**Kick-off: 10-inch long-range FPV quadcopter**

Our dealers ask for a four-rotor aircraft on 10-inch propellers. Their customers fly long distances by goggles and carry a large pack or an action camera. They crash, and they expect the dealer to mend the aircraft the same day. We plan 1,000 a year.

**What it must do**
- Carry 2 kg on top: a six-cell, 22.2 V pack of up to 1 kg, held by the owner's strap, and 1 kg of load.
- Hover with that payload on 560 W.
- Lift at least 1.5 times its full take-off weight steadily, and 2.5 times for 10 seconds in a minute.
- Weigh no more than 1.25 kg without pack and load.
- Go into a car ready to fly: at most 700 by 650 mm over the turning propellers.
- Hold control and picture to 1.5 km in open country.
- Let the pilot set the camera by hand from level to at least 30 degrees up.
- Work on dry days up to 35 °C, from grass and dusty ground.

**What it must fit**
- Analog 5.8 GHz goggles and 900 MHz control radios, which our customers own.
- XT60 battery plugs and SMA video antennas.
- Electronics on the 30.5 mm square pattern and motors on the 19 mm, four-screw M3 circle, so that owners can fit other makes.

**Repair**
- A dealer changes a broken arm with hand tools. The electronics stay in place and nothing is unsoldered.
- Propellers are sold as spares under our own name.

**Shop and suppliers**
We have printing, turning, sheet-metal work, moulding presses for plastics and rubber, routing, milling, welding and board assembly. Outside firms do castings, forgings, extrusions, springs, plating and anodising. Stock covers the usual metals, plastics, rubbers and laminates, but no carbon-fibre sheet.

# The design

**1. Work out the loads first**

I estimate 920 g without pack. Adding up the pieces gives nearer 1,050 g before leads, so I size for 3.1 kg at take-off: 30.4 N, or 7.6 N a rotor.
- An ideal 254 mm rotor needs about 60 W for 7.6 N (thrust^1.5 / √(2 × air density × disc area)), so four need 240 W. The 560 W target therefore asks for 43 % overall efficiency and draws 25 A.
- In a 3 g burst the payload presses on its seat with 2 × 9.81 × 3 = 59 N, taken as 60 N.
- One motor at full throttle, correcting a gust, pulls 39 N at the very most, though its torque will probably hold it nearer 28 N. The higher figure sizes the arm.

**2. Four rotors on a wide X**

Set as a plus, the four arms would put one rotor straight in front of the camera. An X leaves the view ahead open.

The motors sit 243 mm from the centre, 41.5° from the sideways axis. That is 364 mm apart across and 322 mm fore and aft, and 618 by 576 mm over the blades.
- A square X of the same reach would bring the front discs to 34° from the camera's line of sight. This one keeps them 41° away. The price is a gap along the sides of 68 mm instead of 90.
- Arms of 207 mm would still leave 20 mm between discs, but the front discs would sweep over the top plate's nose.
- The 700 by 650 mm limit would allow arms of about 297 mm, but with the same section they would be less than half as stiff (187³ / 241³ = 0.47).

**3. Direct-drive motors**

I buy 3115 outrunners of 900 rpm a volt, balanced, with their own bearings. Thrust goes with speed squared, so 39 N at 14,000 rpm means hover at about 6,200 rpm. At 140 W a rotor and 80 % efficiency, hover takes 0.17 N m.

| Case | Torque needed | Motor gives |
|---|---|---|
| 1.5 × weight, steady | 0.26 N m | 0.35 N m |
| 2.5 × weight, burst | 0.43 N m | 0.63 N m |

**4. Arms that are stiff before they are strong**

From the clamp's edge to the motor is 187 mm.
- *Solid phenolic laminate, 6 mm thick:* 3EI/L³ with 8 GPa and 270 mm⁴ gives 1 N/mm. With about 145 g at its end it would sway at 13 Hz, too slow for the flight controller to hold.
- *7075-T6 aluminium, 6 mm thick, pocketed from below:* a 1 mm skin, two flanges and zigzag ribs. At the beam's inner end the pockets halve the metal, from 98 to 48 mm², and keep 56 % of the bending stiffness. The beam gives nearly 5 N/mm. I expect 4 N/mm and 26 Hz with the clamp's own give, to be tested.

At 39 N the stress there is 39 × 165 × 3.5 / 166 = 136 MPa, under a third of yield.

**5. A root that lets go of one arm**

A one-piece frame would be scrapped with its first bent arm. I use four arms, two of each hand, whose roots meet between a bottom plate and a centre plate. Each has a root screw into a press nut and a screw into a standoff. The screw that carries the boards passes through a slot open at the inner end, so the arm slides outwards off it.

These root screws are only 14.5 mm apart and hold poorly against sideways swing. A brace on each side therefore ties the front arm to the rear one, with two screws at each end into tapped lugs.

**6. Plates of phenolic laminate**

The two clamp plates work as skins, 8.5 mm apart between mid-planes. I estimate 15 to 20 MPa in them at full thrust. Aluminium would weigh about twice as much for strength that isn't needed. Bottom and centre plates and braces are 2.5 mm thick, the top plate 2 mm.

The top plate spans 77 mm between standoffs. With all 60 N spread over that span, and about 25 mm of width left beside the slots, it sees 60 × 77 / 8 / 17 = 34 MPa. The standoffs are 28 mm long because the board screws end 24 mm above the centre plate.

**7. One speed controller in the middle**

Separate controllers on the arms would cool better, but each would have to be moved whenever its arm is changed. One four-channel board, 60 by 58 mm, sits under the flight controller, both on rubber grommets.

The XT60 plug sets the supply limit: 60 A steadily, 120 A for 10 s in a minute. The flight controller holds all four motors together to that. Lift goes with power^(2/3), so 60 A gives (1,332 / 560)^(2/3) = 1.8 times the weight, and 120 A gives 2.8.

**8. Pack on top, radios behind**

The pack lies on a ribbed rubber pad. At 2 mm the pad stands 0.35 mm above the screw heads beside it. A strap goes round the plate's 48 mm waist.

The video transmitter stands on four spacers aft of the boards, with the control receiver under its rear edge. At 1 W (30 dBm) and 111 dB of path loss over 1.5 km, about −81 dBm reaches the goggles before antenna gain. A soft tail mount holds both antennas clear of the plates. The video antenna leans back 50°, so it comes nearer upright when the nose drops in fast flight.

**9. Camera held by friction**

The camera hangs between two milled 6 mm cheeks with soft inserts. One M2 screw a side is the pivot, left just snug. A second runs in an arc slot that stops the tilt at 0 and 35°. It is a thumbscrew, since a socket screw would need a key for every change, and its neck lifts the head out of the cheek's pocket.

Turned to 0.05 N m, it presses with about 0.05 / (0.2 × 0.002) = 125 N. At a friction of 0.3, 7 mm from the pivot, that holds 0.26 N m a side. The 20 g camera, with its weight 10 mm ahead of the pivot, pulls with 0.006 N m in a 3 g burst.

**10. Leads**

Three 18 AWG leads run along each arm under two tape wraps. Two 12 AWG leads rise to the XT60. The flight controller's sockets have 8, 3, 5 and 4 pins, so no plug fits another's place.

**Making, at 1,000 a year**
- Arms and cheeks: milled, tapped and black anodised. Inside corners suit the cutter.
- Plates and braces: routed flat, with 0.3 mm lead-ins at screw holes.
- Standoffs: turned from 6061-T6.
- Propellers: injection-moulded in PA6-GF30, in both hands, with drafted hubs.
- Inserts and tail mount: injection-moulded in TPU. Battery pad: pressed in EPDM.
- Both boards: FR4, assembled in house.
- Bought: motors, camera, transmitter, receiver, antennas, plugs, capacitor, heat sensor and fasteners.

**Assembly**
1. Lay the bottom plate on a flat jig with the standoff screws as pilots. Add the arms, the centre plate with its nuts, the standoffs, the braces, and the root and board screws. Tighten only then.
2. Fit the motors with threadlocker.
3. Mount the speed controller with its capacitor and heat sensor. Solder on the battery and motor leads, and tape the motor leads down.
4. Add the flight controller, receiver and transmitter.
5. Fit the camera cage, then the tail. Plug in both coaxial leads while they can be reached.
6. Fit the top plate, pad and video antenna. Check the motors' directions, then fit the propellers.

**Changing an arm:** cut two tapes and undo four motor, two brace and two root screws. Slacken the board screw and slide the arm out. The motor stays on its leads.

**Check against the brief**

| Target | Verdict |
|---|---|
| 2 kg on top | Not shown yet: 34 MPa in the top plate, or 68 MPa if the whole load bears at mid-span, against about 100 MPa. The peaks at the slots' 1.2 mm corners, and the tail with only 17 mm of width beside its slots, are to be worked out; if they exceed that, the plate must be thicker |
| 560 W hover | Missed by a cautious estimate of 670 W; to be tested. The propeller must be reshaped until it lifts 7.6 N on 140 W, which may cost peak thrust |
| 1.5 × and 2.5 × lift | 1.8 and 2.8 calculated; 1.6 and 2.5 if hover takes 670 W. To be tested |
| 1.25 kg empty | To be weighed: 920 to 1,050 g by estimate. The higher sum leaves 200 g for leads, legs and more capacitors |
| 700 × 650 mm | Met: 618 × 576 mm |
| 1.5 km | To be tested |
| Camera 0 to 30° | Met: 0 to 35°, set by hand with a thumbscrew on each side |
| 35 °C, dry, grass and dust | Longer grass missed; the rest to be tested: at 60 A the speed controller loses about 14 W and may run 40 to 65 K above the airstream. At 65 K it reaches 100 °C on a 35 °C day, and the 40 A limit then leaves 1.2 to 1.4 × lift, short of 1.5 ×; it would need a heat sink, which isn't in the model |
| Interfaces | Met for XT60, SMA, analog 5.8 GHz, the 30.5 mm square and four M3 on 19 mm. Which protocol the customers' 900 MHz radios use must be asked before the receiver is chosen |
| Arm change | Met: hand tools, no soldering |
| Own spare propellers | Moulded here in both hands, but not ready for sale: the reshaped blades' strength at 14,000 rpm must be calculated and spin-tested, and our name added to the model |

**Weak spots**
- The speed controller can't carry full current in still air, so no long full-throttle runs on a bench. A heat sensor between its four bridges therefore makes the flight controller warn the pilot in the goggles at 100 °C and lower the current limit, bursts included, to 40 A. The motors' currents, which heat it, go with lift, so this cuts the loss to 14 × (40 / 60)^(4/3) = 8 W. Even if hover takes 670 W, it still lifts (888 / 670)^(2/3) = 1.2 times the weight, enough to stop a descent.
- In hover with full payload each motor takes 16 A (0.17 N m at 0.0106 N m an ampere) at 39 % duty (140 W / 22.2 V / 16 A), so the four bridges together make about 2 × 16 × √(0.39 × 0.61) = 16 A of ripple, against the capacitor's 4.7 A. At the steady 60 A each motor takes 29 A at 52 % duty, and the ripple is 2 × 29 × √(0.52 × 0.48) = 29 A. At least seven such cans must share that; their places, sharing and heating aren't worked out.
- There is no fuse, since one that melted in flight would bring the aircraft down. Pulling the plug isolates it; after a repair, the pack must first be connected through a current limiter.
- An aluminium arm stays bent after a hard crash and is replaced.
- The aircraft lands on its belly screws, with the blades only 42 mm above the ground, so it needs short grass or a mat. Legs must go under the motors; they add weight. Their height, for the longest grass that customers fly from, and a fastening that doesn't loosen the motors are to be worked out.
- Below about 2,000 a year, printing the tail mount may be cheaper than moulding it.
- At 560 W, a 150 Wh pack used to 80 % lasts only 13 minutes.

The model that follows still has the old propeller, a single capacitor and no legs. All three points hold up its release.

design.py (build123d, millimetres) builds the pieces and their assembly, and ends with product, the parts list, where each made piece names the folder of its shop programs. Its other words: bodies: what moves as one, the first standing still; joins: how the copies of a body hold; joints: a tree, each at 0 in the pose drawn; holds_by: the pair that keeps a setting, or hand, or load; stops: copies that meet at the end of a range; cables: drawn only; order: each copy with the way it comes from, and how far; show: about six seconds of the product at work; in_place: wound, tied or threaded where it sits; carries: the load of its use; yearly: how many are made in a year; spec: the ratings, loads, sizes and flows of such a product; drives: what moves each axis; tools: tool points with their payload; balances: it walks, flies, swims or balances. Part 1 of 2:

FILE: design.py
"""10-inch long-range FPV quadcopter with analog video. The nose points to -y."""
import functools
import math

from build123d import *


UP = (Align.CENTER, Align.CENTER, Align.MIN)
DOWN = (Align.CENTER, Align.CENTER, Align.MAX)
SIDES = (-1, 1)
CORNERS = ((-1, -1), (1, -1), (1, 1), (-1, 1))  # the four arms, in the order of the rotors

# Fasteners
M3, M3_CORE, M3_CLEAR = 3, 2.5, 3.2
M2, M2_CLOSE, M2_CLEAR = 2, 2.2, 2.4
BUTTON_D, BUTTON_H = 5.7, 1.65  # ISO 7380 M3
WASHER_D, WASHER_T = 7, 0.5  # ISO 7089 M3
SMALL_WASHER_D, SMALL_WASHER_T = 5, 0.3  # ISO 7089 M2
PRESS_NUT_HOLE, PRESS_NUT_D, PRESS_NUT_H = 4.2, 6.3, 1.5
LEAD_IN = 0.3  # at the mouths of holes

# Plates and their levels; the aircraft rests on the screw heads under its belly
BOTTOM_T, ARM_T, CENTRE_T, TOP_T, BRACE_T = 2.5, 6, 2.5, 2, 2.5
STANDOFF_L = 28
Z_BOTTOM = BUTTON_H
Z_ARM = Z_BOTTOM + BOTTOM_T
Z_DECK = Z_ARM + ARM_T
Z_CENTRE_TOP = Z_DECK + CENTRE_T
Z_TOP = Z_CENTRE_TOP + STANDOFF_L
Z_PAD = Z_TOP + TOP_T
BAY_H = Z_TOP - Z_ARM

# Screw places in plan, on the +x side
STACK_PITCH = 30.5  # standard FPV board pattern
STANDOFF_AT = (31, 38.5)
ROOT_NUT_AT = (41, 28)
POST_X = 22
CHEEK_TOP_Y, CHEEK_FOOT_Y, CHEEK_HEEL_Y = -134, -136, -112
TAIL_X, TAIL_Y = 21, 112
TRANSMITTER_Y = 81

# Arm: u runs out along it, v across it
ARM_ANGLE, ARM_REACH = 41.5, 243
ARM_TAPER = ((78, 8.2), (213, 6.8))  # u and half width at both ends of the beam
ARM_ROOT = ((54, 13.5, 12), (44, 13.5, 12), (44, -11, 12), (54, -11, 12))  # u, v, corner radius
ARM_BUTT = ((0.1, 16, 2), (0.1, 8, 2), (8, 0.1, 2), (19, 0.1, 2))  # x, y, radius: the roots meet on the centre lines
BUTT_SLOT = 4.5  # lets an arm slide out past the boards' screw
ARM_PAD = ((-19, 10, 15), (-9, 18, 4), (0, 14, 8), (10, 16, 3))  # u from the motor, half width, radius
ARM_TIP, ARM_EDGE = 26, 0.4
TIP_WINDOW = ((13, -6.5, 1.6), (22, 0, 1.6), (13, 6.5, 1.6))  # u from the motor, v, radius
ARM_LUG = ((151, 8), (157, 4), (180, 4), (186, 8))  # u and radius of the brace lug's corners
LUG_V, BRACE_V, BRACE_U = -17.5, -12.7, (163.5, 174)
MOTOR_CIRCLE = 19  # standard 19 x 19 motor foot: four M3 on this circle
SHAFT_CLEAR = 9
ARM_SKIN, ARM_RIB, POCKET_R = 1, 1.2, 2.2  # the underside is pocketed between two flanges
ARM_FLANGE = (3.2, 1.4)  # at both ends of the beam
BEAM_POCKETS = 6  # between ribs that zigzag at 45 degrees and take the twist
ROOT_POCKETS = (((11.5, 5), (25, 5), (25, 10.5), (11.5, 10)), ((9.5, -2.5), (25, -2.5), (25, -10), (15.5, -10.5)),
                ((26.5, -9.5), (44.5, -7.5), (44.5, 10), (26.5, 10.5)))  # u, v
SHOULDER_POCKET = ((53.5, 9.5), (53.5, -7.5))  # its inner corners; the outer ones lie on the first rib
NECK_POCKET = ((-10.5, -9), (-10.5, 14))  # its outer corners, with u from the motor, as in the next two
PAD_POCKET = ((-3.5, 6), (3.5, 6), (3.5, 12.5), (-3.5, 12.5))  # one on each side of the shaft's hole
TIP_POCKET = ((10.2, -13), (23, 0), (10.2, 13))

# Side brace
BRACE_X, BRACE_W, BRACE_HEAD, BRACE_BOSS, BRACE_EYE, BRACE_BLEND = 138.5, 6.5, 9.5, 15, 5, 2

# Outlines of the plates: x, y and corner radius on the +x side, from nose to tail
LOBE = ((37, 12, 8), (50.5, 28, 6), (33, 48, 6))
BOTTOM_NOSE = ((0, -147, 10), (10, -141, 12), (27, -141, 5), (27, -131, 4), (25, -127, 6), (25, -54, 8))
BOTTOM_TAIL = ((22, 54, 8), (22, 100, 8), (26, 106, 6), (26, 117, 4.5))
NOSE_WINDOW = ((0, -136, 2), (14, -122, 2), (7, -109, 2))
BELLY_SLOTS = ((10, -90, -58), (0, 30, 58), (0, 73, 82))  # x, and y at both ends
BELLY_SLOT_W = 11
CENTRE_END = (20, 44, 8)
CENTRE_WINDOW = 16
TOP_OUTLINE = ((0, -91, 16), (12, -97, 20), (25, -114, 4), (18, -124, 3), (18, -138.5, 3.5), (26, -138.5, 3.5), (27.5, -131, 8),
               (38, -119, 6), (38, -108, 5), (26.5, -97, 3), (38.5, -84, 5), (38.5, -75, 5), (30, -70, 2), (30, -45, 1.5),
               (35.5, -42.5, 4), (35.5, -34.5, 4), (24, -29, 4), (24, 29, 4), (35.3, 34.5, 4), (35.3, 42.8, 4), (24, 44, 4),
               (19, 52, 6), (19, 93, 5), (25, 100, 5), (25, 116.5, 3.5), (17, 116.5, 3.5), (13, 104, 8), (5, 97, 8))
TOP_WINDOWS = (((23, -67, 1.5), (28, -67, 1.5), (28, -47, 1.5), (23, -47, 1.5)),
               ((11, -70, 1.2), (16.5, -70, 1.2), (16.5, -46, 1.2), (11, -53, 1.2)),
               ((9, -86.5, 1.2), (21.5, -89.5, 1.2), (12.5, -74, 1.2)))
TOP_SQUARE = (-68, 10, 12)  # y, width, length
TOP_EYES = ((31, -111), (31.5, -78))  # for an action camera's mount
TOP_EYE_D, TOP_MIDDLE_EYE_Y = 2.2, -83
CHEVRON_ANGLE, CHEVRON_L, CHEVRON_R = 40, 9.5, 1.2
CHEVRONS = ((5.5, 18.5, -41), (5.5, 18.5, -18), (5.5, 18.5, 5), (5.5, 14.5, 31), (4, 14.5, 51), (4, 13.5, 71))  # inner x, outer x, y

# Battery pad
PAD_T, PAD_GROOVE_W, PAD_GROOVE_DEPTH, PAD_GROOVE_PITCH = 2, 1.5, 0.6, 5  # stands above the screw heads beside it
PAD_OUTLINE = ((0, -57, 3), (14, -44, 5), (23.5, -44, 2), (23.5, 43, 4), (18.5, 51, 4), (18.5, 80, 1.5), (0, 64, 3))

# Standoffs
STANDOFF_D, COLLAR_D, COLLAR_L, STANDOFF_EDGE = 5, 6.5, 5.5, 0.3
STANDOFF_THREAD, STANDOFF_DRILL = 10, 12.5

# Motor, a bought 3115 outrunner, 900 rpm a volt; heights count from the arm's upper face
BASE_D, FOOT_T, FOOT_W, FOOT_UNDERCUT, BASE_HUB_D, BASE_BLEND = 33.5, 4, 7, 1.5, 21, 3.5
STATOR_D, STATOR_H, STATOR_BORE, Z_STATOR = 31, 15, 14, 7
SLOTS, YOKE_D, TOOTH_W, SHOE_T, SLOT_GAP, END_TURN = 12, 17.4, 2.2, 0.9, 1.6, 2.2
TUBE_TOP, BEARING_D, Z_LOW_BEARING, JOURNAL_PLAY = 23.3, 11, 2.8, 0.05
BELL_D, RING_BORE, Z_RING, RING_H = 37.5, 35, 5.5, 18.5
POLES, MAGNET_GAP, AIR_GAP = 14, 1.4, 0.25
Z_CAP = Z_RING + RING_H
SPIGOT_L, CAP_CEILING = 2, 0.8
RIM_H, RIM_EDGE, RIM_IN_D, CROWN_D, CROWN_H, SEAT_D, SEAT_H = 2.8, 0.7, 34.5, 16, 5.5, 14, 7
SPOKE_PAIRS, SPOKE_W, SPOKE_GAP, WINDOW_IN_D, WINDOW_OUT_D, WINDOW_R = 5, 1.1, 4.9, 17, 33.5, 0.8
SERRATIONS, SERRATION_DEPTH = 6, 0.3  # cuts across the seat that bite into the hub
SHAFT_D, SHAFT_TOP, SHAFT_THREAD = 5, 49.8, 10
PILOT_D = SHAFT_D - 0.02  # centres the propeller
SHAFT_COLLAR_D, SHAFT_END = 6.8, 0.5
SHAFT_CENTRE = 0.9  # depth of the centre hole in its tip
Z_SEAT = Z_CAP + SEAT_H

# Propeller, 10 x 5 inch, three blades
BLADES, HUB_D, HUB_H, HUB_DRAFT = 3, 20, 10, 0.6
HUB_POCKETS, HUB_POCKET_D, HUB_POCKET_R, HUB_POCKET_DEPTH = 6, 3.6, 6.2, 7.5
BLADE_EDGE = 0.6
# radius; y and z of the leading edge; y and z of the trailing edge; height of the arched back
BLADE_ROWS = ((6, 6.5, 7.4, -6, 2.8, 2.4), (20, 9.4, 8.6, -8, 1.6, 2.2), (33, 10.8, 9.2, -9.5, 1.1, 2), (47, 11, 9.3, -10, 1.5, 1.8),
              (65, 10.4, 9, -8.8, 2.8, 1.6), (85, 8.9, 8.2, -7.4, 3.7, 1.3), (104, 6.3, 7.4, -6.5, 4.4, 1),
              (116, 3.4, 6.8, -6.2, 4.9, 0.8), (123, 0.4, 6.2, -5.9, 5.1, 0.6), (126.9, -3, 5.7, -5.4, 5.3, 0.4))
AEROFOIL = ((0.08, 0.55), (0.3, 1), (0.6, 0.8), (0.85, 0.37))  # share of the chord, share of the back's height
ROTOR_ANGLES = (10, 170.5, 162, 9)
ROTOR_SENSES = (1, -1, 1, -1)  # 1 is anticlockwise from above
PROP_NUT_FLANGE, PROP_NUT_AF, PROP_NUT_H = 14.5, 8, 7.8

# Camera and its cage
CAMERA_W, CAMERA_DEPTH, LENS_D, LENS_FRONT, GLASS_D, IRIS_D, PUPIL_D = 33, 14, 26.5, 26, 20.5, 8.5, 5.5
PIVOT_Y, PIVOT_Z = -119, 26
TILT, TILT_MAX = 12, 35
CLAMP_R = 7  # from the pivot to the clamp screw
THUMB_D, THUMB_H, THUMB_NECK = 8, 4, 2.5  # the neck lifts the thumbscrew's head out of the cheek's pocket
CHEEK_T, CHEEK_EDGE = 6, 0.8
CHEEK_OUTLINE = ((-140, 0, 1.2), (-140, 8, 1.2), (-133, 8, 2.2), (-127.5, 20.5, 4), (-131, 29, 2.2), (-138, 29, 1.2), (-138, BAY_H, 1.2),
                 (-109, BAY_H, 3), (-107, 15, 8), (-99.5, 8, 4), (-99.5, 0, 1.2))  # y, height over the bottom plate, radius
CHEEK_POCKET, POCKET_DEPTH = (10, 14, 2.2), 2.2  # width, height, radius; one in each face
CHEEK_WINDOWS, CHEEK_WINDOW_W = ((-128, -119, 5.5), (-126, -115, 30.8)), 6  # y at both ends, and height
CHEEK_TAP, CHEEK_DRILL = 7, 9.5
CROSS_Y, CROSS_H = -104, 4.2
CAGE_W = 2 * POST_X - CHEEK_T
INSERT_T = (CAGE_W - CAMERA_W) / 2
INSERT_FLANGE, INSERT_DRAFT = (18, 25, 3), 1
INSERT_GRIP, INSERT_EASE = 0.2, 0.4  # by which its plug is tight in the cheek, and its holes are wider than the cheek's
BEAD_D, BEAD_W, BEAD_H = 8, 1, 0.2  # a ring round the pivot that the camera squeezes flat

# Boards
BOARD_T, BOARD_HOLE, BOARD_R = 1.6, 4, 3
DRIVER_SIZE, CONTROLLER_SIZE = (60, 58), (58, 56)
GROMMET_D, GROMMET_FLANGE = 6.5, 3.2
GROMMET_L = BOARD_T + 2 * GROMMET_FLANGE
Z_DRIVER = Z_CENTRE_TOP + PRESS_NUT_H + GROMMET_FLANGE
Z_CONTROLLER = Z_DRIVER + GROMMET_L
PHASE_X, PHASE_Y, PHASE_HOLE = 27.7, (4.5, 12, 19.5), 2.2  # motor lead pads
BATTERY_X, BATTERY_Y, BATTERY_HOLE = 9.5, 24.5, 4  # battery lead pads
SOCKET_DEPTH, SOCKET_H, SOCKET_SET, PLUG_OUT = 4.3, 2.9, 0.8, 2  # JST SH, 1 mm pitch
HARNESS_X, CAMERA_SOCKET_X, RADIO_SOCKET_X = -4, 6.5, 4.5
CAPACITOR_D, CAPACITOR_L, CAPACITOR_PITCH, CAPACITOR_LEG, LEG_T = 10, 20, 5, 4.5, 0.6
CAPACITOR_PAD = (8, 10, 2)  # foam tape that carries the can on the centre plate
TRANSMITTER_SIZE, TRANSMITTER_TAP = (44, 42, 13), 7
SPACER_L, SPACER_AF, SPACER_STUD, SPACER_TAP = 10, 5.5, 6, 6.5
RECEIVER_SIZE, RECEIVER_Y, FOAM_T = (13, 22, 4), 100, 1
COAX_AT, COAX_D, COAX_H = (-3, 8.5), 2.4, 1.6  # U.FL plug on the receiver, aft of the transmitter and under the top plate's notch

# Tail mount: y from the tail standoffs, z from the bottom plate
TAIL_PARTING, TAIL_DRAFT, BORE_DRAFT, SHUT_OFF = 22, 1, 0.6, 4  # height of the mould's parting line, and angles
SLEEVE_D, SLEEVE_MOUTH = 8.6, 0.4
SLEEVE_GRIP, SLEEVE_LAND = 0.2, 4  # by which, and for how far, the waist of a sleeve is tight on its standoff
WEB_X, WEB_T, WEB_L, WEB_FOOT = 22.2, 2.6, 18, 15
EAR_X, EAR_T, EAR_END = 11, 3.6, 34
EAR_OUTLINE = ((WEB_L - WEB_T, WEB_FOOT), (WEB_L - WEB_T, BAY_H), (20, 40.5), (25, 40.5), (36, 23), (31, 18))
ANTENNA_LEAN, PANEL_AT, PANEL_T, PANEL_TOP, SMA_HOLE = 50, (28, 30), 4, 9, 6.6
SMA_THREAD, SMA_AF, SMA_HEX_H = 6.35, 8, 2  # SMA, 1/4-36
SMA_CHANNEL = (SMA_AF + 0.2, 5.5)  # width, and reach above the hole, of the channel that keeps the socket from turning
DIPOLE_Y, DIPOLE_H, DIPOLE_SPAN, DIPOLE_DROOP, DIPOLE_STEM = 9, 30, 150, 15.5, 3.6
DIPOLE_HUB = (7, 4.5, 5)
DIPOLE_BAR, DIPOLE_SLOT, SLOT_FLARE = 6.5, 2, 7  # widths of the bar that holds the dipole and of the slots for its wires, and their angle
DIPOLE_GRIP = 0.4  # by which the bar's hole is tight on the stem

# Leads
LEAD_D, LEAD_PITCH, TAPE_T = 2.2, 2.3, 0.3
TAPE_SPANS = ((94, 118), (190, 210))  # u at both ends of each wrap
LEAD_START, LEAD_FALL = 11.5, 8  # from the motor's axis to where its leads leave the coils, and their slope
SHEATH_L, SHEATH_T = 12.5, 0.4  # shrink sleeve on them
BATTERY_LEAD_D = 4
PLUG_AT, PLUG_LEAN, PLUG_PITCH = (12.5, 110, 64.5), (-18, 14, 0), 7.2  # XT60
PLUG_SIZE, COVER_L = (16, 8, 13.5), 10.5


def polar(radius, angle):
    return radius * math.cos(math.radians(angle)), radius * math.sin(math.radians(angle))


def turned(x, y, angle):
    c, s = polar(1, angle)
    return x * c - y * s, x * s + y * c


def square(pitch, y=0):
    return [(a * pitch / 2, y + b * pitch / 2) for a, b in CORNERS]


def fourfold(x, y):
    return [(a * x, b * y) for a, b in CORNERS]


def both_sides(half):
    """The corners of a symmetric outline from those on its +x side."""
    return [*half, *[(-x, y, r) for x, y, r in reversed(half) if x]]


def rounded(corners):
    """A face from corners (x, y, radius)."""
    with BuildSketch(mode=Mode.PRIVATE) as shape:
        with BuildLine():
            FilletPolyline(*[c[:2] for c in corners], radius=[c[2] for c in corners], close=True)
        make_face()
    face = shape.sketch.face()
    return face if face.normal_at().Z > 0 else -face


def section(points):
    """Half of a round piece's section, from points (radius, z)."""
    with BuildSketch(Plane.XZ, mode=Mode.PRIVATE) as shape:
        Polygon(*points, align=None)
    return shape.sketch


def hole_mouths(face):
    """The rims of the screw and nut holes in a plate's face."""
    return [e for wire in face.inner_wires() for e in wire.edges() if e.is_closed and 2 * e.radius < PRESS_NUT_HOLE + 0.1]


def arm_half_width(u):
    (u0, w0), (u1, w1) = ARM_TAPER
    return w0 + (w1 - w0) * (u - u0) / (u1 - u0)


def chevron_slots(rows):
    rise = math.tan(math.radians(CHEVRON_ANGLE))
    return [rounded([(s * x, y + (x - x0) * rise + more, CHEVRON_R) for x, more in ((x0, 0), (x1, 0), (x1, CHEVRON_L), (x0, CHEVRON_L))])
            for x0, x1, y in rows for s in SIDES]


MOTOR_AT = polar(ARM_REACH, ARM_ANGLE)
MOTOR_HOLES = [polar(MOTOR_CIRCLE / 2, 45 + 90 * k) for k in range(4)]
BRACE_HOLES = [turned(u, BRACE_V, ARM_ANGLE) for u in BRACE_U]
LOBES = [*[(x, -y, r) for x, y, r in reversed(LOBE)], *LOBE]


# The plates are the two skins of the arms' clamp, and the braces only push and pull: they are black phenolic laminate
# So built, an arm with its clamp gives 4 N/mm and 26 Hz. A motor's full 39 N stress it to a third of its yield, and the plates to 20 MPa.

def arm_pockets():
    (u0, _), (u1, _) = ARM_TAPER

    def rib_side(k, way):
        """The two ends of one side of rib k, from -v to +v."""
        u = u0 + (u1 - u0) * k / BEAM_POCKETS
        half = arm_half_width(u) - ARM_FLANGE[0] - (ARM_FLANGE[1] - ARM_FLANGE[0]) * k / BEAM_POCKETS
        return [(u + way * ARM_RIB / math.sqrt(2) + (-1) ** k * v, v) for v in (-half, half)]

    beam = [(*rib_side(k, 1)[::-1], *rib_side(k + 1, -1)) for k in range(BEAM_POCKETS)]
    from_motor = lambda corners, s=1: [(ARM_REACH + u, s * v) for u, v in corners]
    pockets = (*ROOT_POCKETS, (*SHOULDER_POCKET, *rib_side(0, -1)), *beam, (*rib_side(BEAM_POCKETS, 1)[::-1], *from_motor(NECK_POCKET)),
               *[from_motor(PAD_POCKET, s) for s in SIDES], from_motor(TIP_POCKET))
    return [rounded([(u, v, POCKET_R) for u, v in corners]) for corners in pockets]


@functools.cache
def make_arm():
    (u0, w0), (u1, w1) = ARM_TAPER
    pad = [(ARM_REACH + u, v, r) for u, v, r in ARM_PAD]
    lug = [(u, v, r) for (u, r), v in zip(ARM_LUG, (-arm_half_width(ARM_LUG[0][0]), LUG_V, LUG_V, -arm_half_width(ARM_LUG[3][0])))]
    outline = rounded([(u1, w1, 30), (u0, w0, 40), *ARM_ROOT[:2], *[(*turned(x, y, -ARM_ANGLE), r) for x, y, r in ARM_BUTT], *ARM_ROOT[2:],
                       (u0, -w0, 40), *lug, (u1, -w1, 30), *[(u, -v, r) for u, v, r in pad], (ARM_REACH + ARM_TIP, 0, 4), *reversed(pad)])
    window, pockets = rounded([(ARM_REACH + u, v, r) for u, v, r in TIP_WINDOW]), arm_pockets()
    slot_u, slot_v = turned(STACK_PITCH / 2, STACK_PITCH / 2, -ARM_ANGLE)
    with BuildPart() as arm:
        with BuildSketch() as plan:
            add(outline)
            add(window, mode=Mode.SUBTRACT)
            with Locations((slot_u / 2, slot_v)):
                SlotCenterToCenter(slot_u, BUTT_SLOT, mode=Mode.SUBTRACT)
            fillet(plan.vertices().sort_by_distance((0, slot_v, 0))[:2], 1)
            with Locations(*[turned(*p, -ARM_ANGLE) for p in (STANDOFF_AT, ROOT_NUT_AT)]):
                Circle(M3_CLEAR / 2, mode=Mode.SUBTRACT)
            with Locations((ARM_REACH, 0)):
                Circle(SHAFT_CLEAR / 2, mode=Mode.SUBTRACT)
                with Locations(*MOTOR_HOLES):
                    Circle(M3_CLEAR / 2, mode=Mode.SUBTRACT)
        extrude(amount=ARM_T)
        chamfer([e for face in arm.faces().filter_by(Plane.XY) for e in face.outer_wire().edges()], ARM_EDGE)
        chamfer([e for face in arm.faces().filter_by(Plane.XY) for e in hole_mouths(face)], LEAD_IN)
        with Locations(*[(u, BRACE_V, ARM_T) for u in BRACE_U]):
            Hole(M3 / 2)  # tapped for the brace
        with BuildSketch():
            add(pockets)
        extrude(amount=ARM_T - ARM_SKIN, mode=Mode.SUBTRACT)
    return arm.part


def make_mirrored_arm():
    return mirror(make_arm(), Plane.XZ)


def make_side_brace():
    (x0, y0), (x1, y1) = BRACE_HOLES
    with BuildPart() as brace:
        with BuildSketch():
            Rectangle(BRACE_W, 2 * y1 - 2)
            Circle(BRACE_BOSS / 2)
            for s in SIDES:
                with Locations(((x0 + x1) / 2 - BRACE_X, s * (y0 + y1) / 2)):
                    SlotCenterToCenter(BRACE_U[1] - BRACE_U[0], BRACE_HEAD, rotation=s * ARM_ANGLE)
            offset(amount=BRACE_BLEND)
            offset(amount=-BRACE_BLEND)
            Circle(BRACE_EYE / 2, mode=Mode.SUBTRACT)
            with Locations(*[(x - BRACE_X, s * y) for x, y in BRACE_HOLES for s in SIDES]):
                Circle(M3_CLEAR / 2, mode=Mode.SUBTRACT)
        extrude(amount=BRACE_T)
        chamfer(hole_mouths(brace.faces().sort_by(Axis.Z)[-1]), LEAD_IN)
    return brace.part


def make_bottom_plate():
    outline, window = rounded(both_sides([*BOTTOM_NOSE, *LOBES, *BOTTOM_TAIL])), rounded(both_sides(NOSE_WINDOW))
    with BuildPart() as plate:
        with BuildSketch():
            add(outline)
            add(window, mode=Mode.SUBTRACT)
            RectangleRounded(CENTRE_WINDOW, CENTRE_WINDOW, 3, rotation=45, mode=Mode.SUBTRACT)
            for x, y0, y1 in BELLY_SLOTS:
                with Locations(*{(s * x, (y0 + y1) / 2) for s in SIDES}):
                    SlotCenterToCenter(y1 - y0, BELLY_SLOT_W, rotation=90, mode=Mode.SUBTRACT)
            with Locations(*fourfold(*STANDOFF_AT), *fourfold(*ROOT_NUT_AT), *square(STACK_PITCH), *square(STACK_PITCH, TRANSMITTER_Y),
                           *[(s * x, y) for s in SIDES for x, y in ((POST_X, CHEEK_FOOT_Y), (POST_X, CHEEK_HEEL_Y), (TAIL_X, TAIL_Y))]):
                Circle(M3_CLEAR / 2, mode=Mode.SUBTRACT)
        extrude(amount=BOTTOM_T)
        chamfer(hole_mouths(plate.faces().sort_by(Axis.Z)[0]), LEAD_IN)
    return plate.part


def make_centre_plate():
    x, y, r = CENTRE_END
    outline = rounded(both_sides([(x, -y, r), *LOBES, CENTRE_END]))
    with BuildPart() as plate:
        with BuildSketch():
            add(outline)
            RectangleRounded(CENTRE_WINDOW, CENTRE_WINDOW, 3, rotation=45, mode=Mode.SUBTRACT)
            with Locations(*fourfold(*STANDOFF_AT)):
                Circle(M3_CLEAR / 2, mode=Mode.SUBTRACT)
            with Locations(*fourfold(*ROOT_NUT_AT), *square(STACK_PITCH)):
                Circle(PRESS_NUT_HOLE / 2, mode=Mode.SUBTRACT)
        extrude(amount=CENTRE_T)
        chamfer([e for face in plate.faces().filter_by(Plane.XY) for e in hole_mouths(face)], LEAD_IN)
    return plate.part


TOP_SCREWS = [*fourfold(*STANDOFF_AT), *[(s * POST_X, CHEEK_TOP_Y) for s in SIDES], *[(s * TAIL_X, TAIL_Y) for s in SIDES]]


def make_top_plate():
    outline = rounded(both_sides(TOP_OUTLINE))
    windows = [rounded([(s * x, y, r) for x, y, r in corners]) for corners in TOP_WINDOWS for s in SIDES] + chevron_slots(CHEVRONS)
    with BuildPart() as plate:
        with BuildSketch():
            add(outline)
            add(windows, mode=Mode.SUBTRACT)
            with Locations((0, TOP_SQUARE[0])):
                RectangleRounded(*TOP_SQUARE[1:], CHEVRON_R, mode=Mode.SUBTRACT)
            with Locations(*TOP_SCREWS, (0, TOP_MIDDLE_EYE_Y)):
                Circle(M3_CLEAR / 2, mode=Mode.SUBTRACT)
            with Locations(*[(s * x, y) for x, y in TOP_EYES for s in SIDES]):
                Circle(TOP_EYE_D / 2, mode=Mode.SUBTRACT)
        extrude(amount=TOP_T)
        chamfer(hole_mouths(plate.faces().sort_by(Axis.Z)[-1]), LEAD_IN)
    return plate.part


def make_battery_pad():
    outline, slots = rounded(both_sides(PAD_OUTLINE)), chevron_slots(CHEVRONS[:-1])
    reach = PAD_OUTLINE[2][0] + 2
    rise = reach * math.tan(math.radians(CHEVRON_ANGLE))
    first, last = PAD_OUTLINE[0][1] + PAD_GROOVE_PITCH, PAD_OUTLINE[-1][1] - PAD_GROOVE_PITCH
    with BuildPart() as pad:
        with BuildSketch():
            add(outline)
            add(slots, mode=Mode.SUBTRACT)
        extrude(amount=PAD_T)
        with BuildSketch(Plane.XY.offset(PAD_T)):
            with Locations(*[(0, first + k * PAD_GROOVE_PITCH) for k in range(int((last - first) / PAD_GROOVE_PITCH) + 1)]):
                Polygon((0, 0), (reach, rise), (reach, rise + PAD_GROOVE_W), (0, PAD_GROOVE_W), (-reach, rise + PAD_GROOVE_W), (-reach, rise), align=None)
        extrude(amount=-PAD_GROOVE_DEPTH, mode=Mode.SUBTRACT)
    return pad.part


def standoff(length, end_d):
    """An aluminium post with M3 at both ends; where end_d is larger than the post, it has a collar at each."""
    r, e, step = end_d / 2, STANDOFF_EDGE, (end_d - STANDOFF_D) / 2
    half = [(r - e, 0), (r, e), *([(r, COLLAR_L), (STANDOFF_D / 2, COLLAR_L + step)] if step else [])]
    with BuildPart() as post:
        revolve(section([(0, 0), *half, *[(x, length - z) for x, z in reversed(half)], (0, length)]), Axis.Z)
        for end in (Plane.XY.offset(length), Plane((0, 0, 0), z_dir=(0, 0, -1))):
            with Locations(end):
                Hole(M3 / 2, STANDOFF_THREAD)
                Hole(M3_CORE / 2, STANDOFF_DRILL)
    return post.part


def make_stepped_standoff():
    return standoff(STANDOFF_L, COLLAR_D)


def make_tail_standoff():
    return standoff(BAY_H, STANDOFF_D)


def make_cross_standoff():
    return standoff(CAGE_W, STANDOFF_D)


# Camera cage

PIVOT_H = PIVOT_Z - Z_ARM


def tilt_holes(ease=0):
    """The pivot's hole at the origin, and the arc slot whose ends limit the tilt"""
    spare = math.degrees((M2_CLEAR - M2) / 2 / CLAMP_R)
    with BuildSketch(mode=Mode.PRIVATE) as holes:
        Circle((M2_CLOSE + ease) / 2)
        with BuildLine(mode=Mode.PRIVATE) as way:
            CenterArc((0, 0), CLAMP_R, -90 - TILT_MAX / 2 + spare, TILT_MAX - 2 * spare)
        SlotArc(way.line.edge(), M2_CLEAR + ease)
    return holes.sketch


def cheek_outline():
    return rounded([(y - PIVOT_Y, h, r) for y, h, r in CHEEK_OUTLINE])


def cheek_windows():
    return [Pos((y0 + y1) / 2 - PIVOT_Y, h) * SlotCenterToCenter(y1 - y0, CHEEK_WINDOW_W) for y0, y1, h in CHEEK_WINDOWS]


def make_camera_cheek():
    """Lies flat: x points aft from the camera's pivot, y up from the bottom plate.
    The inner pocket takes the insert and the outer one the screws' heads; the screws clamp the web between them."""
    outline, windows, holes = cheek_outline(), cheek_windows(), tilt_holes()
    with BuildPart() as cheek:
        with BuildSketch():
            add(outline)
            add(windows, mode=Mode.SUBTRACT)
            with Locations((0, PIVOT_H)):
                add(holes, mode=Mode.SUBTRACT)
            with Locations((CROSS_Y - PIVOT_Y, CROSS_H)):
                Circle(M3_CLEAR / 2, mode=Mode.SUBTRACT)
        extrude(amount=CHEEK_T)
        chamfer([e for face in cheek.faces().filter_by(Plane.XY) for e in face.outer_wire().edges()], CHEEK_EDGE)
        with BuildSketch(Plane.XY, Plane.XY.offset(CHEEK_T - POCKET_DEPTH)):
            with Locations((0, PIVOT_H - CLAMP_R / 2)):
                RectangleRounded(*CHEEK_POCKET)
        extrude(amount=POCKET_DEPTH, mode=Mode.SUBTRACT)
        with Locations(Plane((CHEEK_TOP_Y - PIVOT_Y, BAY_H, CHEEK_T / 2), z_dir=(0, 1, 0)), Plane((CHEEK_FOOT_Y - PIVOT_Y, 0, CHEEK_T / 2), z_dir=(0, -1, 0))):
            Hole(M3 / 2, CHEEK_DRILL)
        with Locations(Plane((CHEEK_HEEL_Y - PIVOT_Y, 0, CHEEK_T / 2), z_dir=(0, -1, 0))):
            Hole(M3 / 2, CHEEK_TAP)
            Hole(M3_CORE / 2, CHEEK_DRILL)
    return cheek.part


def make_camera_insert():
    """A soft friction pad between camera and cheek. The pivot is the origin."""
    (w, h, r), holes = CHEEK_POCKET, tilt_holes(INSERT_EASE)
    with BuildPart() as insert:
        with BuildSketch():
            RectangleRounded(*INSERT_FLANGE)
        extrude(amount=INSERT_T, taper=INSERT_DRAFT)
        with BuildSketch(Plane.XY.offset(INSERT_T)):
            with Locations((0, -CLAMP_R / 2)):
                RectangleRounded(w + INSERT_GRIP, h + INSERT_GRIP, r + INSERT_GRIP / 2)
        extrude(amount=POCKET_DEPTH, taper=INSERT_DRAFT)
        chamfer(insert.edges().group_by(Axis.Z)[-1], 0.4)
        extrude(holes, INSERT_T + POCKET_DEPTH, dir=(0, 0, 1), mode=Mode.SUBTRACT)
        revolve(section([(BEAD_D / 2 + s * half, z) for s, half, z in ((-1, BEAD_W / 2, 0), (-1, BEAD_W / 2 - BEAD_H, -BEAD_H), (1, BEAD_W / 2 - BEAD_H, -BEAD_H), (1, BEAD_W / 2, 0))]), Axis.Z)
    return insert.part


CLAMP_AT = polar(CLAMP_R, -90 + TILT_MAX / 2)  # y and z of the clamp screw on the level camera
GLASS_RIM = [(r, depth - LENS_FRONT) for r, depth in ((GLASS_D / 2, 0.8), (GLASS_D / 2 + 0.8, 0.8), (GLASS_D / 2 + 0.8, 4), (0, 4))]  # held behind the bezel
IRIS = [(r, depth - LENS_FRONT) for r, depth in ((PUPIL_D / 2, 2.8), (IRIS_D / 2, 2.8), (IRIS_D / 2, 1.8))]  # radius and y of the rings in the lens


def make_camera():
    """Looks along -y; the pivot is the x axis."""
    face, r = CAMERA_DEPTH / 2, LENS_D / 2
    with BuildPart() as camera:
        with BuildSketch(Plane.XZ):
            RectangleRounded(CAMERA_W, CAMERA_W, 2)
        extrude(amount=face, both=True)
        chamfer(camera.edges().group_by(Axis.Y)[0], 0.7)
        with BuildSketch():
            Polygon((0, -face), (r + 1.5, -face), (r, -face - 3), (r, -face - 7), (r - 2, -face - 7), (r - 2, 8 - LENS_FRONT), (r, 7 - LENS_FRONT),
                    (r, 1 - LENS_FRONT), (r - 1, -LENS_FRONT), (GLASS_D / 2, -LENS_FRONT), *GLASS_RIM, align=None)
        revolve(axis=Axis.Y)
        with BuildSketch(Plane.XZ.offset(LENS_FRONT - 6)):
            with PolarLocations(r, 40):
                Rectangle(0.8, 0.8, rotation=45)  # grip of the focus ring
        extrude(amount=3.5, mode=Mode.SUBTRACT)
        with Locations((0, face + 1, CAMERA_W / 4)):
            Box(6, 2, SOCKET_H)  # plug of its lead
        with Locations(*[Plane((s * CAMERA_W / 2, y, z), z_dir=(s, 0, 0)) for s in SIDES for y, z in ((0, 0), CLAMP_AT)]):
            Hole(M2 / 2, 5)
    return camera.part


def make_camera_glass():
    crown = (0, 1.8 - LENS_FRONT)
    with BuildPart() as glass:
        with BuildSketch():
            with BuildLine():
                Polyline(*IRIS, *GLASS_RIM, crown)
                TangentArc(crown, IRIS[0], tangent=(1, 0))
            make_face()
        revolve(axis=Axis.Y)
    return glass.part


# Motor. It comes assembled, balanced and tested; its bearings are drawn as part of the base

def make_motor_base():
    r = BASE_D / 2
    with BuildPart() as base:
        with BuildSketch() as feet:
            Circle(BASE_HUB_D / 2)
            for angle in (45, -45):
                SlotOverall(BASE_D + 1, FOOT_W, rotation=angle)
            fillet([v for v in feet.vertices() if abs(math.hypot(v.X, v.Y) - BASE_HUB_D / 2) < 0.001 and min(abs(v.X), abs(v.Y)) > 1], BASE_BLEND)
            with Locations(*MOTOR_HOLES):
                Circle(M3 / 2, mode=Mode.SUBTRACT)
        extrude(amount=FOOT_T)
        Cone(r - FOOT_UNDERCUT, r, FOOT_T, align=UP, mode=Mode.INTERSECT)
        Cylinder(STATOR_BORE / 2, TUBE_TOP, align=UP)
        Cylinder(BEARING_D / 2, Z_LOW_BEARING, align=UP, mode=Mode.SUBTRACT)
        Hole((SHAFT_D + JOURNAL_PLAY) / 2)
    return base.part


def make_stator_core():
    with BuildPart() as core:
        with BuildSketch():
            Circle(STATOR_D / 2)
            Circle(STATOR_D / 2 - SHOE_T, mode=Mode.SUBTRACT)
            with PolarLocations(STATOR_D / 2, SLOTS, 180 / SLOTS):
                Rectangle(4 * SHOE_T, SLOT_GAP, mode=Mode.SUBTRACT)
            with PolarLocations(0, SLOTS // 2, 0, 180):
                Rectangle(STATOR_D - SHOE_T, TOOTH_W)
            Circle(YOKE_D / 2)
            Circle(STATOR_BORE / 2, mode=Mode.SUBTRACT)
        extrude(amount=STATOR_H)
    return core.part


def make_stator_winding():
    """Twelve coils, joined by the ring of links under the core."""
    inner, outer = YOKE_D / 2 + 0.1, STATOR_D / 2 - SHOE_T - 0.5
    with BuildPart() as coil:
        for radius in (inner, outer):
            half = radius * math.tan(math.pi / SLOTS) - 0.2
            with BuildSketch(Plane.YZ.offset(radius)):
                RectangleRounded(2 * half, STATOR_H + 2 * END_TURN, 1.9)
        loft()
        Box(2 * STATOR_D, TOOTH_W, STATOR_H, mode=Mode.SUBTRACT)
    with BuildPart() as winding:
        with Locations((0, 0, STATOR_H / 2)), PolarLocations(0, SLOTS):
            add(coil.part)
        revolve(section([(inner + 0.6, -1.6), (inner + 2, -1.6), (inner + 2, -0.6), (inner + 0.6, -0.6)]), Axis.Z)
    return winding.part


def make_flux_ring():
    """The steel ring with its fourteen magnets."""
    with BuildPart() as ring:
        Cylinder(BELL_D / 2, RING_H, align=UP)
        chamfer(ring.edges().filter_by(GeomType.CIRCLE), 0.3)
        Hole(RING_BORE / 2)
        with BuildSketch(Plane.XY.offset(Z_STATOR - Z_RING)):
            Circle(RING_BORE / 2 + 0.1)
            Circle(STATOR_D / 2 + AIR_GAP, mode=Mode.SUBTRACT)
            with PolarLocations(0, POLES // 2, 0, 180):
                Rectangle(BELL_D, MAGNET_GAP, mode=Mode.SUBTRACT)
        extrude(amount=STATOR_H)
    return ring.part


def bell_windows():
    with BuildSketch(mode=Mode.PRIVATE) as windows:
        Circle(WINDOW_OUT_D / 2)
        Circle(WINDOW_IN_D / 2, mode=Mode.SUBTRACT)
        with PolarLocations(BELL_D / 4, SPOKE_PAIRS), GridLocations(0, SPOKE_GAP + SPOKE_W, 1, 2):
            Rectangle(BELL_D / 2, SPOKE_W, mode=Mode.SUBTRACT)
        fillet(windows.vertices(), WINDOW_R)
    return windows.sketch


def make_bell_cap():
    windows, r = bell_windows(), BELL_D / 2
    with BuildPart() as cap:
        revolve(section([(SHAFT_D / 2, SEAT_H), (SEAT_D / 2, SEAT_H), (SEAT_D / 2, CROWN_H), (CROWN_D / 2, CROWN_H), (RIM_IN_D / 2, RIM_H),
                         (r - RIM_EDGE, RIM_H), (r, RIM_H - RIM_EDGE), (r, 0), (RING_BORE / 2, 0), (RING_BORE / 2, -SPIGOT_L),
                         (RIM_IN_D / 2 - 0.4, -SPIGOT_L), (RIM_IN_D / 2 - 0.4, CAP_CEILING), (SHAFT_D / 2, CAP_CEILING)]), Axis.Z)
        extrude(windows, SEAT_H, dir=(0, 0, 1), mode=Mode.SUBTRACT)
        for k in range(SERRATIONS):
            with BuildSketch(Plane.XZ.rotated((0, 0, 180 * k / SERRATIONS))):
                Polygon((0, SEAT_H - SERRATION_DEPTH), (SERRATION_DEPTH, SEAT_H), (-SERRATION_DEPTH, SEAT_H), align=None)
            extrude(amount=SEAT_D, both=True, mode=Mode.SUBTRACT)
    return cap.part


def make_motor_shaft():
    """With the screw and washer under its lower end."""
    r, collar, pilot, thread_z = SHAFT_D / 2, SHAFT_COLLAR_D / 2, PILOT_D / 2, SHAFT_TOP - SHAFT_THREAD
    low, high = Z_LOW_BEARING - JOURNAL_PLAY, TUBE_TOP + JOURNAL_PLAY
    with BuildPart() as shaft:
        revolve(section([(0, SHAFT_END), (collar, SHAFT_END), (collar, low), (r, low), (r, high), (collar, high), (collar, Z_CAP + CAP_CEILING),
                         (r, Z_CAP + CAP_CEILING), (r, Z_SEAT), (pilot, Z_SEAT), (pilot, thread_z), (r, thread_z),
                         (r, SHAFT_TOP - 0.6), (r - 0.6, SHAFT_TOP), (SHAFT_CENTRE, SHAFT_TOP), (0, SHAFT_TOP - SHAFT_CENTRE)]), Axis.Z)
    return shaft.part


def make_lead_sleeve():
    """Lies along x, from where the leads leave the coils."""
    with BuildPart() as sleeve:
        with BuildSketch(Plane.YZ.offset(1)):
            SlotCenterToCenter(2 * LEAD_PITCH, LEAD_D + 2 * SHEATH_T)
            SlotCenterToCenter(2 * LEAD_PITCH, LEAD_D, mode=Mode.SUBTRACT)
        extrude(amount=SHEATH_L)
    return sleeve.part


# Propellers

def blade_section(radius, lead_y, lead_z, trail_y, trail_z, back):
    """A flat-faced aerofoil with a small land on each edge."""
    e = BLADE_EDGE / 2
    with BuildSketch(Plane.YZ.offset(radius), mode=Mode.PRIVATE) as foil:
        with BuildLine():
            Spline((lead_y, lead_z + e), *[(lead_y + (trail_y - lead_y) * s, lead_z + (trail_z - lead_z) * s + e + back * h) for s, h in AEROFOIL], (trail_y, trail_z + e))
            Polyline((trail_y, trail_z + e), (trail_y, trail_z - e), (lead_y, lead_z - e), (lead_y, lead_z + e))
        make_face()
    return foil.sketch.face()


@functools.cache
def make_propeller_ccw():
    slope = math.tan(math.radians(HUB_DRAFT))
    end, foils = (HUB_D - slope * HUB_H) / 2, [blade_section(*row) for row in BLADE_ROWS]
    with BuildPart() as blade:
        loft(foils)
    with BuildPart() as propeller:
        revolve(section([(0, 0), (end, 0), (HUB_D / 2, HUB_H / 2), (end, HUB_H), (0, HUB_H)]), Axis.Z)  # drafted both ways from the parting
        with PolarLocations(0, BLADES):
            add(blade.part)
        with Locations(Plane((0, 0, 0), z_dir=(0, 0, -1))):
            CounterSinkHole(SHAFT_D / 2, SHAFT_D / 2 + LEAD_IN, HUB_H, 90)  # H7, on the M5 motor shaft
        with PolarLocations(HUB_POCKET_R, HUB_POCKETS, 30):
            Cone(HUB_POCKET_D / 2, HUB_POCKET_D / 2 - slope * HUB_POCKET_DEPTH, HUB_POCKET_DEPTH, align=UP, mode=Mode.SUBTRACT)
    return propeller.part


def make_propeller_cw():
    return mirror(make_propeller_ccw(), Plane.XZ)


def make_propeller_nut():
    with BuildPart() as nut:
        with BuildSketch():
            RegularPolygon(PROP_NUT_AF / 2, 6, major_radius=False)
        extrude(amount=PROP_NUT_H - 2)
        revolve(section([(0, 0), (PROP_NUT_FLANGE / 2, 0), (PROP_NUT_FLANGE / 2, 1), (PROP_NUT_AF / 2 - 0.1, 2.4),
                         (PROP_NUT_AF / 2 - 0.1, PROP_NUT_H - 0.7), (PROP_NUT_AF / 2 - 0.8, PROP_NUT_H), (0, PROP_NUT_H)]), Axis.Z)
        Hole(SHAFT_D / 2)
    return nut.part


# Electronics

def board(size, holes=()):
    with BuildPart() as plate:
        with BuildSketch():
            RectangleRounded(*size, BOARD_R)
            for places, d in ((square(STACK_PITCH), BOARD_HOLE), *holes):
                with Locations(*places):
                    Circle(d / 2, mode=Mode.SUBTRACT)
        extrude(amount=BOARD_T)
    return plate.part


def make_speed_controller():
    return board(DRIVER_SIZE, (([p for y in PHASE_Y for p in fourfold(PHASE_X, y)], PHASE_HOLE), ([(s * BATTERY_X, BATTERY_Y) for s in SIDES], BATTERY_HOLE)))


def make_flight_controller():
    return board(CONTROLLER_SIZE)


def make_grommet():
    with BuildPart() as grommet:
        with Locations((0, 0, -GROMMET_FLANGE), (0, 0, BOARD_T)):
            Cylinder(GROMMET_D / 2, GROMMET_FLANGE, align=UP)
        fillet(grommet.edges().filter_by(GeomType.CIRCLE), 0.5)
        Cylinder(BOARD_HOLE / 2, BOARD_T, align=UP)
        Hole(M3_CLEAR / 2)
    return grommet.part


def socket(pins):
    """A JST SH side-entry socket with its keyed plug in it. Its mouth lies on y = 0 and faces -y."""
    with BuildPart() as body:
        Box(pins + 2, SOCKET_DEPTH, SOCKET_H, align=(Align.CENTER, Align.MIN, Align.MIN))
        with Locations((0, -PLUG_OUT / 2, SOCKET_H / 2)):
            Box(pins + 1, PLUG_OUT, 2)
    return body.part


def make_usb_socket():
    with BuildPart() as shell:
        with BuildSketch(Plane.XZ):
            with Locations((0, 1.6)):
                RectangleRounded(8.9, 3.2, 1.2)  # USB-C
        extrude(amount=-7.3)
        with BuildSketch(Plane.XZ):
            with Locations((0, 1.6)):
                RectangleRounded(8.3, 2.6, 1)
                Rectangle(6.7, 0.7, mode=Mode.SUBTRACT)
        extrude(amount=-6.2, mode=Mode.SUBTRACT)
    return shell.part


def make_heat_sensor():
    with BuildPart() as sensor:
        Box(3.2, 1.6, 0.8, align=UP)
    return sensor.part


def make_capacitor():
    """Lies along +y behind the speed controller, with its legs on z = 0."""
    with BuildPart() as can:
        with BuildSketch(Plane.XZ):
            with Locations((0, LEG_T / 2)):
                Circle(CAPACITOR_D / 2)
        extrude(amount=-CAPACITOR_L)
        fillet(can.edges().filter_by(GeomType.CIRCLE), 0.8)
        with Locations(*[(s * CAPACITOR_PITCH / 2, -CAPACITOR_LEG / 2, LEG_T / 2) for s in SIDES]):
            Box(0.8, CAPACITOR_LEG, LEG_T)
    return can.part


def make_capacitor_pad():
    """Drawn with the dent that the can presses into it."""
    with BuildPart() as pad:
        Box(*CAPACITOR_PAD, align=UP)
        with Locations((0, 0, Z_DRIVER + BOARD_T + LEG_T / 2 - Z_CENTRE_TOP)):
            Cylinder(CAPACITOR_D / 2, CAPACITOR_L, rotation=(90, 0, 0), mode=Mode.SUBTRACT)
    return pad.part


def make_video_transmitter():
    w, length, h = TRANSMITTER_SIZE
    with BuildPart() as case:
        with BuildSketch():
            RectangleRounded(w, length, 3)
        extrude(amount=h)
        with Locations((0, 0, h)), GridLocations(3.6, 0, 11, 1):
            Box(1.8, length, 4, align=DOWN, mode=Mode.SUBTRACT)  # between the cooling fins
        with Locations((-RADIO_SOCKET_X, -length / 2 - PLUG_OUT / 2, h / 2)):
            Box(6, PLUG_OUT, 2)  # JST SH plug
        with Locations((RADIO_SOCKET_X, length / 2, h / 2)):
            Cylinder(1.8, 2 * PLUG_OUT, rotation=(90, 0, 0))  # MMCX plug
        with Locations(*[Plane((x, y, 0), z_dir=(0, 0, -1)) for x, y in square(STACK_PITCH)]):
            Hole(M3 / 2, TRANSMITTER_TAP)
    return case.part


def make_spacer():
    with BuildPart() as post:
        with BuildSketch():
            RegularPolygon(SPACER_AF / 2, 6, major_radius=False)
        extrude(amount=SPACER_L)
        Cylinder(M3 / 2, SPACER_L + SPACER_STUD, align=UP)
        chamfer(post.edges().sort_by(Axis.Z)[-1], LEAD_IN)
        Cylinder(M3 / 2, SPACER_TAP, align=UP, mode=Mode.SUBTRACT)
    return post.part


def make_receiver():
    with BuildPart() as sleeve:
        Box(*RECEIVER_SIZE, align=UP)
        fillet(sleeve.edges().filter_by(Axis.Y), 1)
        with Locations((*COAX_AT, RECEIVER_SIZE[2])):
            Cylinder(COAX_D / 2, COAX_H, align=UP)
    return sleeve.part


def make_foam_tape():
    with BuildPart() as tape:
        Box(RECEIVER_SIZE[0] - 1, RECEIVER_SIZE[1] - 2, FOAM_T, align=UP)
    return tape.part


def make_battery_plug():
    w, t, length = PLUG_SIZE
    with BuildPart() as plug:
        with BuildSketch(Plane.XY.offset(COVER_L)) as keyed:
            Rectangle(w, t)
            chamfer(keyed.vertices().group_by(Axis.X)[0], 2.2)  # the XT60's bevelled minus side
        extrude(amount=length)
        with BuildSketch(Plane.XY.offset(COVER_L + length)) as mouth:
            Rectangle(w - 1.8, t - 1.8)
            chamfer(mouth.vertices().group_by(Axis.X)[0], 1.7)
            with GridLocations(PLUG_PITCH, 0, 2, 1):
                Circle(1.75, mode=Mode.SUBTRACT)  # the two pins
        extrude(amount=-8, mode=Mode.SUBTRACT)
    return plug.part


def make_plug_cover():
    w, t, _ = PLUG_SIZE
    with BuildPart() as cover:
        with BuildSketch():
            RectangleRounded(w - 1.5, t - 0.5, 1.5)
        with BuildSketch(Plane.XY.offset(COVER_L)):
            RectangleRounded(w + 1, t + 1, 1.5)
        loft()
        with Locations(*[(0, s * t / 2, z) for s in SIDES for z in (4, 6, 8)]):
            Box(w / 2, 1.8, 0.8)  # finger ribs
    return cover.part


# Tail

PANEL = Pos(0, *PANEL_AT) * Rot(-ANTENNA_LEAN, 0, 0)  # z along the video antenna, from the panel's outer face


def on_panel(down, out):
    """y and z of a point, from its place down the panel's slope and out of its face."""
    return tuple(a + b for a, b in zip(PANEL_AT, turned(down, out, -ANTENNA_LEAN)))


PANEL_BROW = on_panel(-PANEL_TOP, -PANEL_T)
# From the parting plane up to the panel's front edge: here the mould's halves shut on each other
SADDLE = ((0, TAIL_PARTING), (PANEL_BROW[0] - (PANEL_BROW[1] - TAIL_PARTING) * math.tan(math.radians(SHUT_OFF)), TAIL_PARTING), PANEL_BROW)


def between_ears(way):
    """The room above (1) or below (-1) the panel; its sides have draft that way."""
    far, slope = TAIL_PARTING + way * BAY_H, math.tan(math.radians(TAIL_DRAFT))
    panel = [on_panel(-PANEL_TOP, 0), on_panel(2 * PANEL_TOP, 0)] if way > 0 else [on_panel(2 * PANEL_TOP, -PANEL_T)]
    with BuildPart(mode=Mode.PRIVATE) as room:
        with BuildSketch(Plane.YZ):
            Polygon(*SADDLE, *panel, (panel[-1][0], far), (0, far), align=None)
        extrude(amount=2 * EAR_X, both=True)
        with BuildSketch(Plane.XZ):
            Polygon(*[(s * (EAR_X + way * h * BAY_H * slope), TAIL_PARTING + h * BAY_H) for s, h in CORNERS], align=None)
        extrude(amount=2 * EAR_END, both=True, mode=Mode.INTERSECT)
    return room.part

def make_tail_mount():
    """Soft polyurethane, so that the antennas give in a crash."""
    parting, hub_half = Plane.XY.offset(TAIL_PARTING), DIPOLE_HUB[0] / 2
    bar_top, tight, widen = DIPOLE_H - DIPOLE_HUB[2] / 2, (STANDOFF_D - SLEEVE_GRIP) / 2, math.tan(math.radians(BORE_DRAFT))
    low, high = TAIL_PARTING - SLEEVE_LAND / 2, TAIL_PARTING + SLEEVE_LAND / 2
    rooms = [between_ears(way) for way in SIDES]
    with BuildPart() as bore:
        revolve(section([(0, 0), (tight + low * widen + SLEEVE_MOUTH, 0), (tight + (low - SLEEVE_MOUTH) * widen, SLEEVE_MOUTH), (tight, low), (tight, high),
                         (tight + (BAY_H - high) * widen, BAY_H), (0, BAY_H)]), Axis.Z)
    with BuildPart() as mount:
        with BuildSketch(parting):
            with Locations((0, WEB_L - WEB_T)):
                Rectangle(2 * (EAR_X + EAR_T), EAR_END - WEB_L + WEB_T, align=(Align.CENTER, Align.MIN))
        extrude(amount=TAIL_PARTING, both=True, taper=TAIL_DRAFT)
        with BuildSketch(Plane.YZ):
            Polygon(*EAR_OUTLINE, align=None)
        extrude(amount=WEB_X, both=True, mode=Mode.INTERSECT)
        with BuildSketch(parting) as webs:
            Rectangle(2 * WEB_X, WEB_L, align=(Align.CENTER, Align.MIN))
            Rectangle(2 * (WEB_X - WEB_T), 2 * (WEB_L - WEB_T), mode=Mode.SUBTRACT)
        for z in (WEB_FOOT, BAY_H):
            extrude(webs.sketch, z - TAIL_PARTING, taper=TAIL_DRAFT)
        add(rooms, mode=Mode.SUBTRACT)
        with BuildSketch(parting) as sleeves:
            with GridLocations(2 * TAIL_X, 0, 2, 1):
                Circle(SLEEVE_D / 2)
        for z in (0, BAY_H):
            extrude(sleeves.sketch, z - TAIL_PARTING, taper=TAIL_DRAFT)
        with BuildSketch(parting) as bar:
            with Locations((0, DIPOLE_Y)):
                Rectangle(2 * TAIL_X, DIPOLE_BAR)
        extrude(bar.sketch, bar_top - TAIL_PARTING, taper=TAIL_DRAFT)
        with Locations((0, DIPOLE_Y, bar_top)):
            Hole((DIPOLE_STEM - DIPOLE_GRIP) / 2)
        for s in SIDES:  # the dipole's wires lie in these slots
            with BuildSketch(Plane.YZ.offset(s * hub_half)) as slot:
                with Locations((DIPOLE_Y, bar_top + 0.2)):
                    Trapezoid(DIPOLE_SLOT + BAY_H * math.tan(math.radians(SLOT_FLARE)), BAY_H / 2, 90 + SLOT_FLARE, align=(Align.CENTER, Align.MIN))
            extrude(slot.sketch, TAIL_X, dir=(s, 0, -math.tan(math.radians(DIPOLE_DROOP))), mode=Mode.SUBTRACT)
        with Locations(PANEL):
            Cylinder(SMA_HOLE / 2, PANEL_T, align=DOWN, mode=Mode.SUBTRACT)
            with Locations((0, -SMA_CHANNEL[1], -PANEL_T)):
                Box(SMA_CHANNEL[0], 3 * PANEL_TOP, SMA_HEX_H, align=(Align.CENTER, Align.MIN, Align.MIN), mode=Mode.SUBTRACT)
        with GridLocations(2 * TAIL_X, 0, 2, 1):
            add(bore.part, mode=Mode.SUBTRACT)
    return mount.part


def make_antenna_socket():
    with BuildPart() as jack:
        with BuildSketch(Plane.XY.offset(-PANEL_T)):
            RegularPolygon(SMA_AF / 2, 6, major_radius=False, rotation=30)
        extrude(amount=SMA_HEX_H)
        revolve(section([(0, -PANEL_T - 5), (2, -PANEL_T - 5), (2, -PANEL_T), (SMA_THREAD / 2, -PANEL_T), (SMA_THREAD / 2, 7), (0, 7)]), Axis.Z)
    return jack.part


def make_socket_nut():
    with BuildPart() as nut:
        with BuildSketch():
            RegularPolygon(SMA_AF / 2, 6, major_radius=False)
            Circle(SMA_THREAD / 2, mode=Mode.SUBTRACT)
        extrude(amount=1.8)
    return nut.part


def make_antenna_plug():
    with BuildPart() as plug:
        with BuildSketch(Plane.XY.offset(3)):
            RegularPolygon(SMA_AF / 2, 6, major_radius=False, rotation=30)
        extrude(amount=7)
        with Locations((0, 0, 10)):
            Cylinder(3.5, 8, align=UP)
        Cylinder(SMA_THREAD / 2, 7, align=UP, mode=Mode.SUBTRACT)
    return plug.part


def make_video_antenna():
    with BuildPart() as antenna:
        revolve(section([(0, 18), (3, 18), (3, 30), (2.2, 31), (2.2, 37), (1.7, 37), (1.7, 79), (3.2, 81), (3.2, 85), (9.5, 86), (9.5, 98), (0, 98)]), Axis.Z)
        fillet(antenna.edges().filter_by(GeomType.CIRCLE).filter_by(lambda e: e.radius > 9), 2)
        with Locations((0, 0, 82)):
            Sphere(3.6)  # bead under the cap
    return antenna.part


def make_dipole():
    length = DIPOLE_SPAN / 2 / math.cos(math.radians(DIPOLE_DROOP))
    with BuildPart() as dipole:
        Box(*DIPOLE_HUB)
        fillet(dipole.edges().filter_by(Axis.Y), 0.8)
        Cylinder(DIPOLE_STEM / 2, 10, align=DOWN)
        for s in SIDES:
            with Locations(Rot(0, s * (90 + DIPOLE_DROOP), 0)):
                Cylinder(0.7, length - 2, align=UP)
                with Locations((0, 0, length - 1.7)):
                    Cone(0.9, 1.6, 7, align=DOWN)
                    Sphere(1.7)
    return dipole.part


def tape_wrap(u0, u1):
    """Cloth tape round the arm and its three leads."""
    with BuildPart() as tape:
        for t, mode in ((TAPE_T, Mode.ADD), (0, Mode.SUBTRACT)):
            for u in (u0, u1):
                w, crest = arm_half_width(u) + t, LEAD_PITCH + LEAD_D / 4 + t / 2
                with BuildSketch(Plane.YZ.offset(u - u0)):
                    Polygon((-w, -t), (w, -t), (w, ARM_T + t), (crest, ARM_T + LEAD_D + t), (-crest, ARM_T + LEAD_D + t), (-w, ARM_T + t), align=None)
            loft(ruled=True, mode=mode)
    return tape.part


# Standard fasteners

def button_screw(length):
    with BuildPart() as screw:
        with BuildSketch(Plane.XZ):
            with BuildLine():
                Polyline((1.15, BUTTON_H), (0, BUTTON_H), (0, -length), (1.15, -length), (M3 / 2, 0.35 - length), (M3 / 2, 0), (BUTTON_D / 2, 0), (BUTTON_D / 2, 0.25))
                RadiusArc((BUTTON_D / 2, 0.25), (1.15, BUTTON_H), -3.4)
            make_face()
        revolve(axis=Axis.Z)
        with BuildSketch(Plane.XY.offset(BUTTON_H)):
            RegularPolygon(0.98, 6, major_radius=False)
        extrude(amount=-1.1, mode=Mode.SUBTRACT)
    return screw.part


def make_camera_screw():
    with BuildPart() as screw:
        Cylinder(1.9, 2, align=UP)
        Cylinder(M2 / 2, 10, align=DOWN)
        with BuildSketch(Plane.XY.offset(2)):
            RegularPolygon(0.75, 6, major_radius=False)
        extrude(amount=-1.1, mode=Mode.SUBTRACT)
    return screw.part


def make_thumbscrew():
    with BuildPart() as screw:
        Cylinder(2, THUMB_NECK, align=UP)
        Cylinder(M2 / 2, 10, align=DOWN)
        with BuildSketch(Plane.XY.offset(THUMB_NECK)):
            Circle(THUMB_D / 2)
            with PolarLocations(THUMB_D / 2, 20):
                Rectangle(0.7, 0.7, rotation=45, mode=Mode.SUBTRACT)  # knurl
        extrude(amount=THUMB_H)
    return screw.part


def make_lock_nut():
    with BuildPart() as nut:
        with BuildSketch():
            RegularPolygon(2.75, 6, major_radius=False)
        extrude(amount=2.4)
        revolve(section([(0, 2.4), (2.6, 2.4), (2.6, 3.6), (2.2, 4), (0, 4)]), Axis.Z)
        Hole(M3 / 2)
    return nut.part


def make_press_nut():
    with BuildPart() as nut:
        Cylinder(PRESS_NUT_D / 2, PRESS_NUT_H, align=UP)
        Cylinder(PRESS_NUT_HOLE / 2, 0.9, align=DOWN)
        Hole(M3 / 2)
    return nut.part


def flat_ring(outside, bore, height):
    with BuildPart() as washer:
        Cylinder(outside / 2, height, align=UP)
        Hole(bore / 2)
    return washer.part


# Places

OVER = Rot(180, 0, 0)
HEADINGS = [math.degrees(math.atan2(y, x)) for x, y in fourfold(*MOTOR_AT)]
BEAMS = [Pos(0, 0, Z_ARM) * Rot(0, 0, a) for a in HEADINGS]
MOTORS = [beam * Pos(ARM_REACH, 0, ARM_T) for beam in BEAMS]
ROTORS = [Pos(x, y, Z_DECK) * Rot(0, 0, a) for (x, y), a in zip(fourfold(*MOTOR_AT), ROTOR_ANGLES)]
LEAD_EXIT = Pos(-LEAD_START, 0, Z_STATOR - END_TURN - LEAD_D / 2) * Rot(0, 0, 180) * Rot(0, LEAD_FALL, 0)  # on a motor; x along its leads
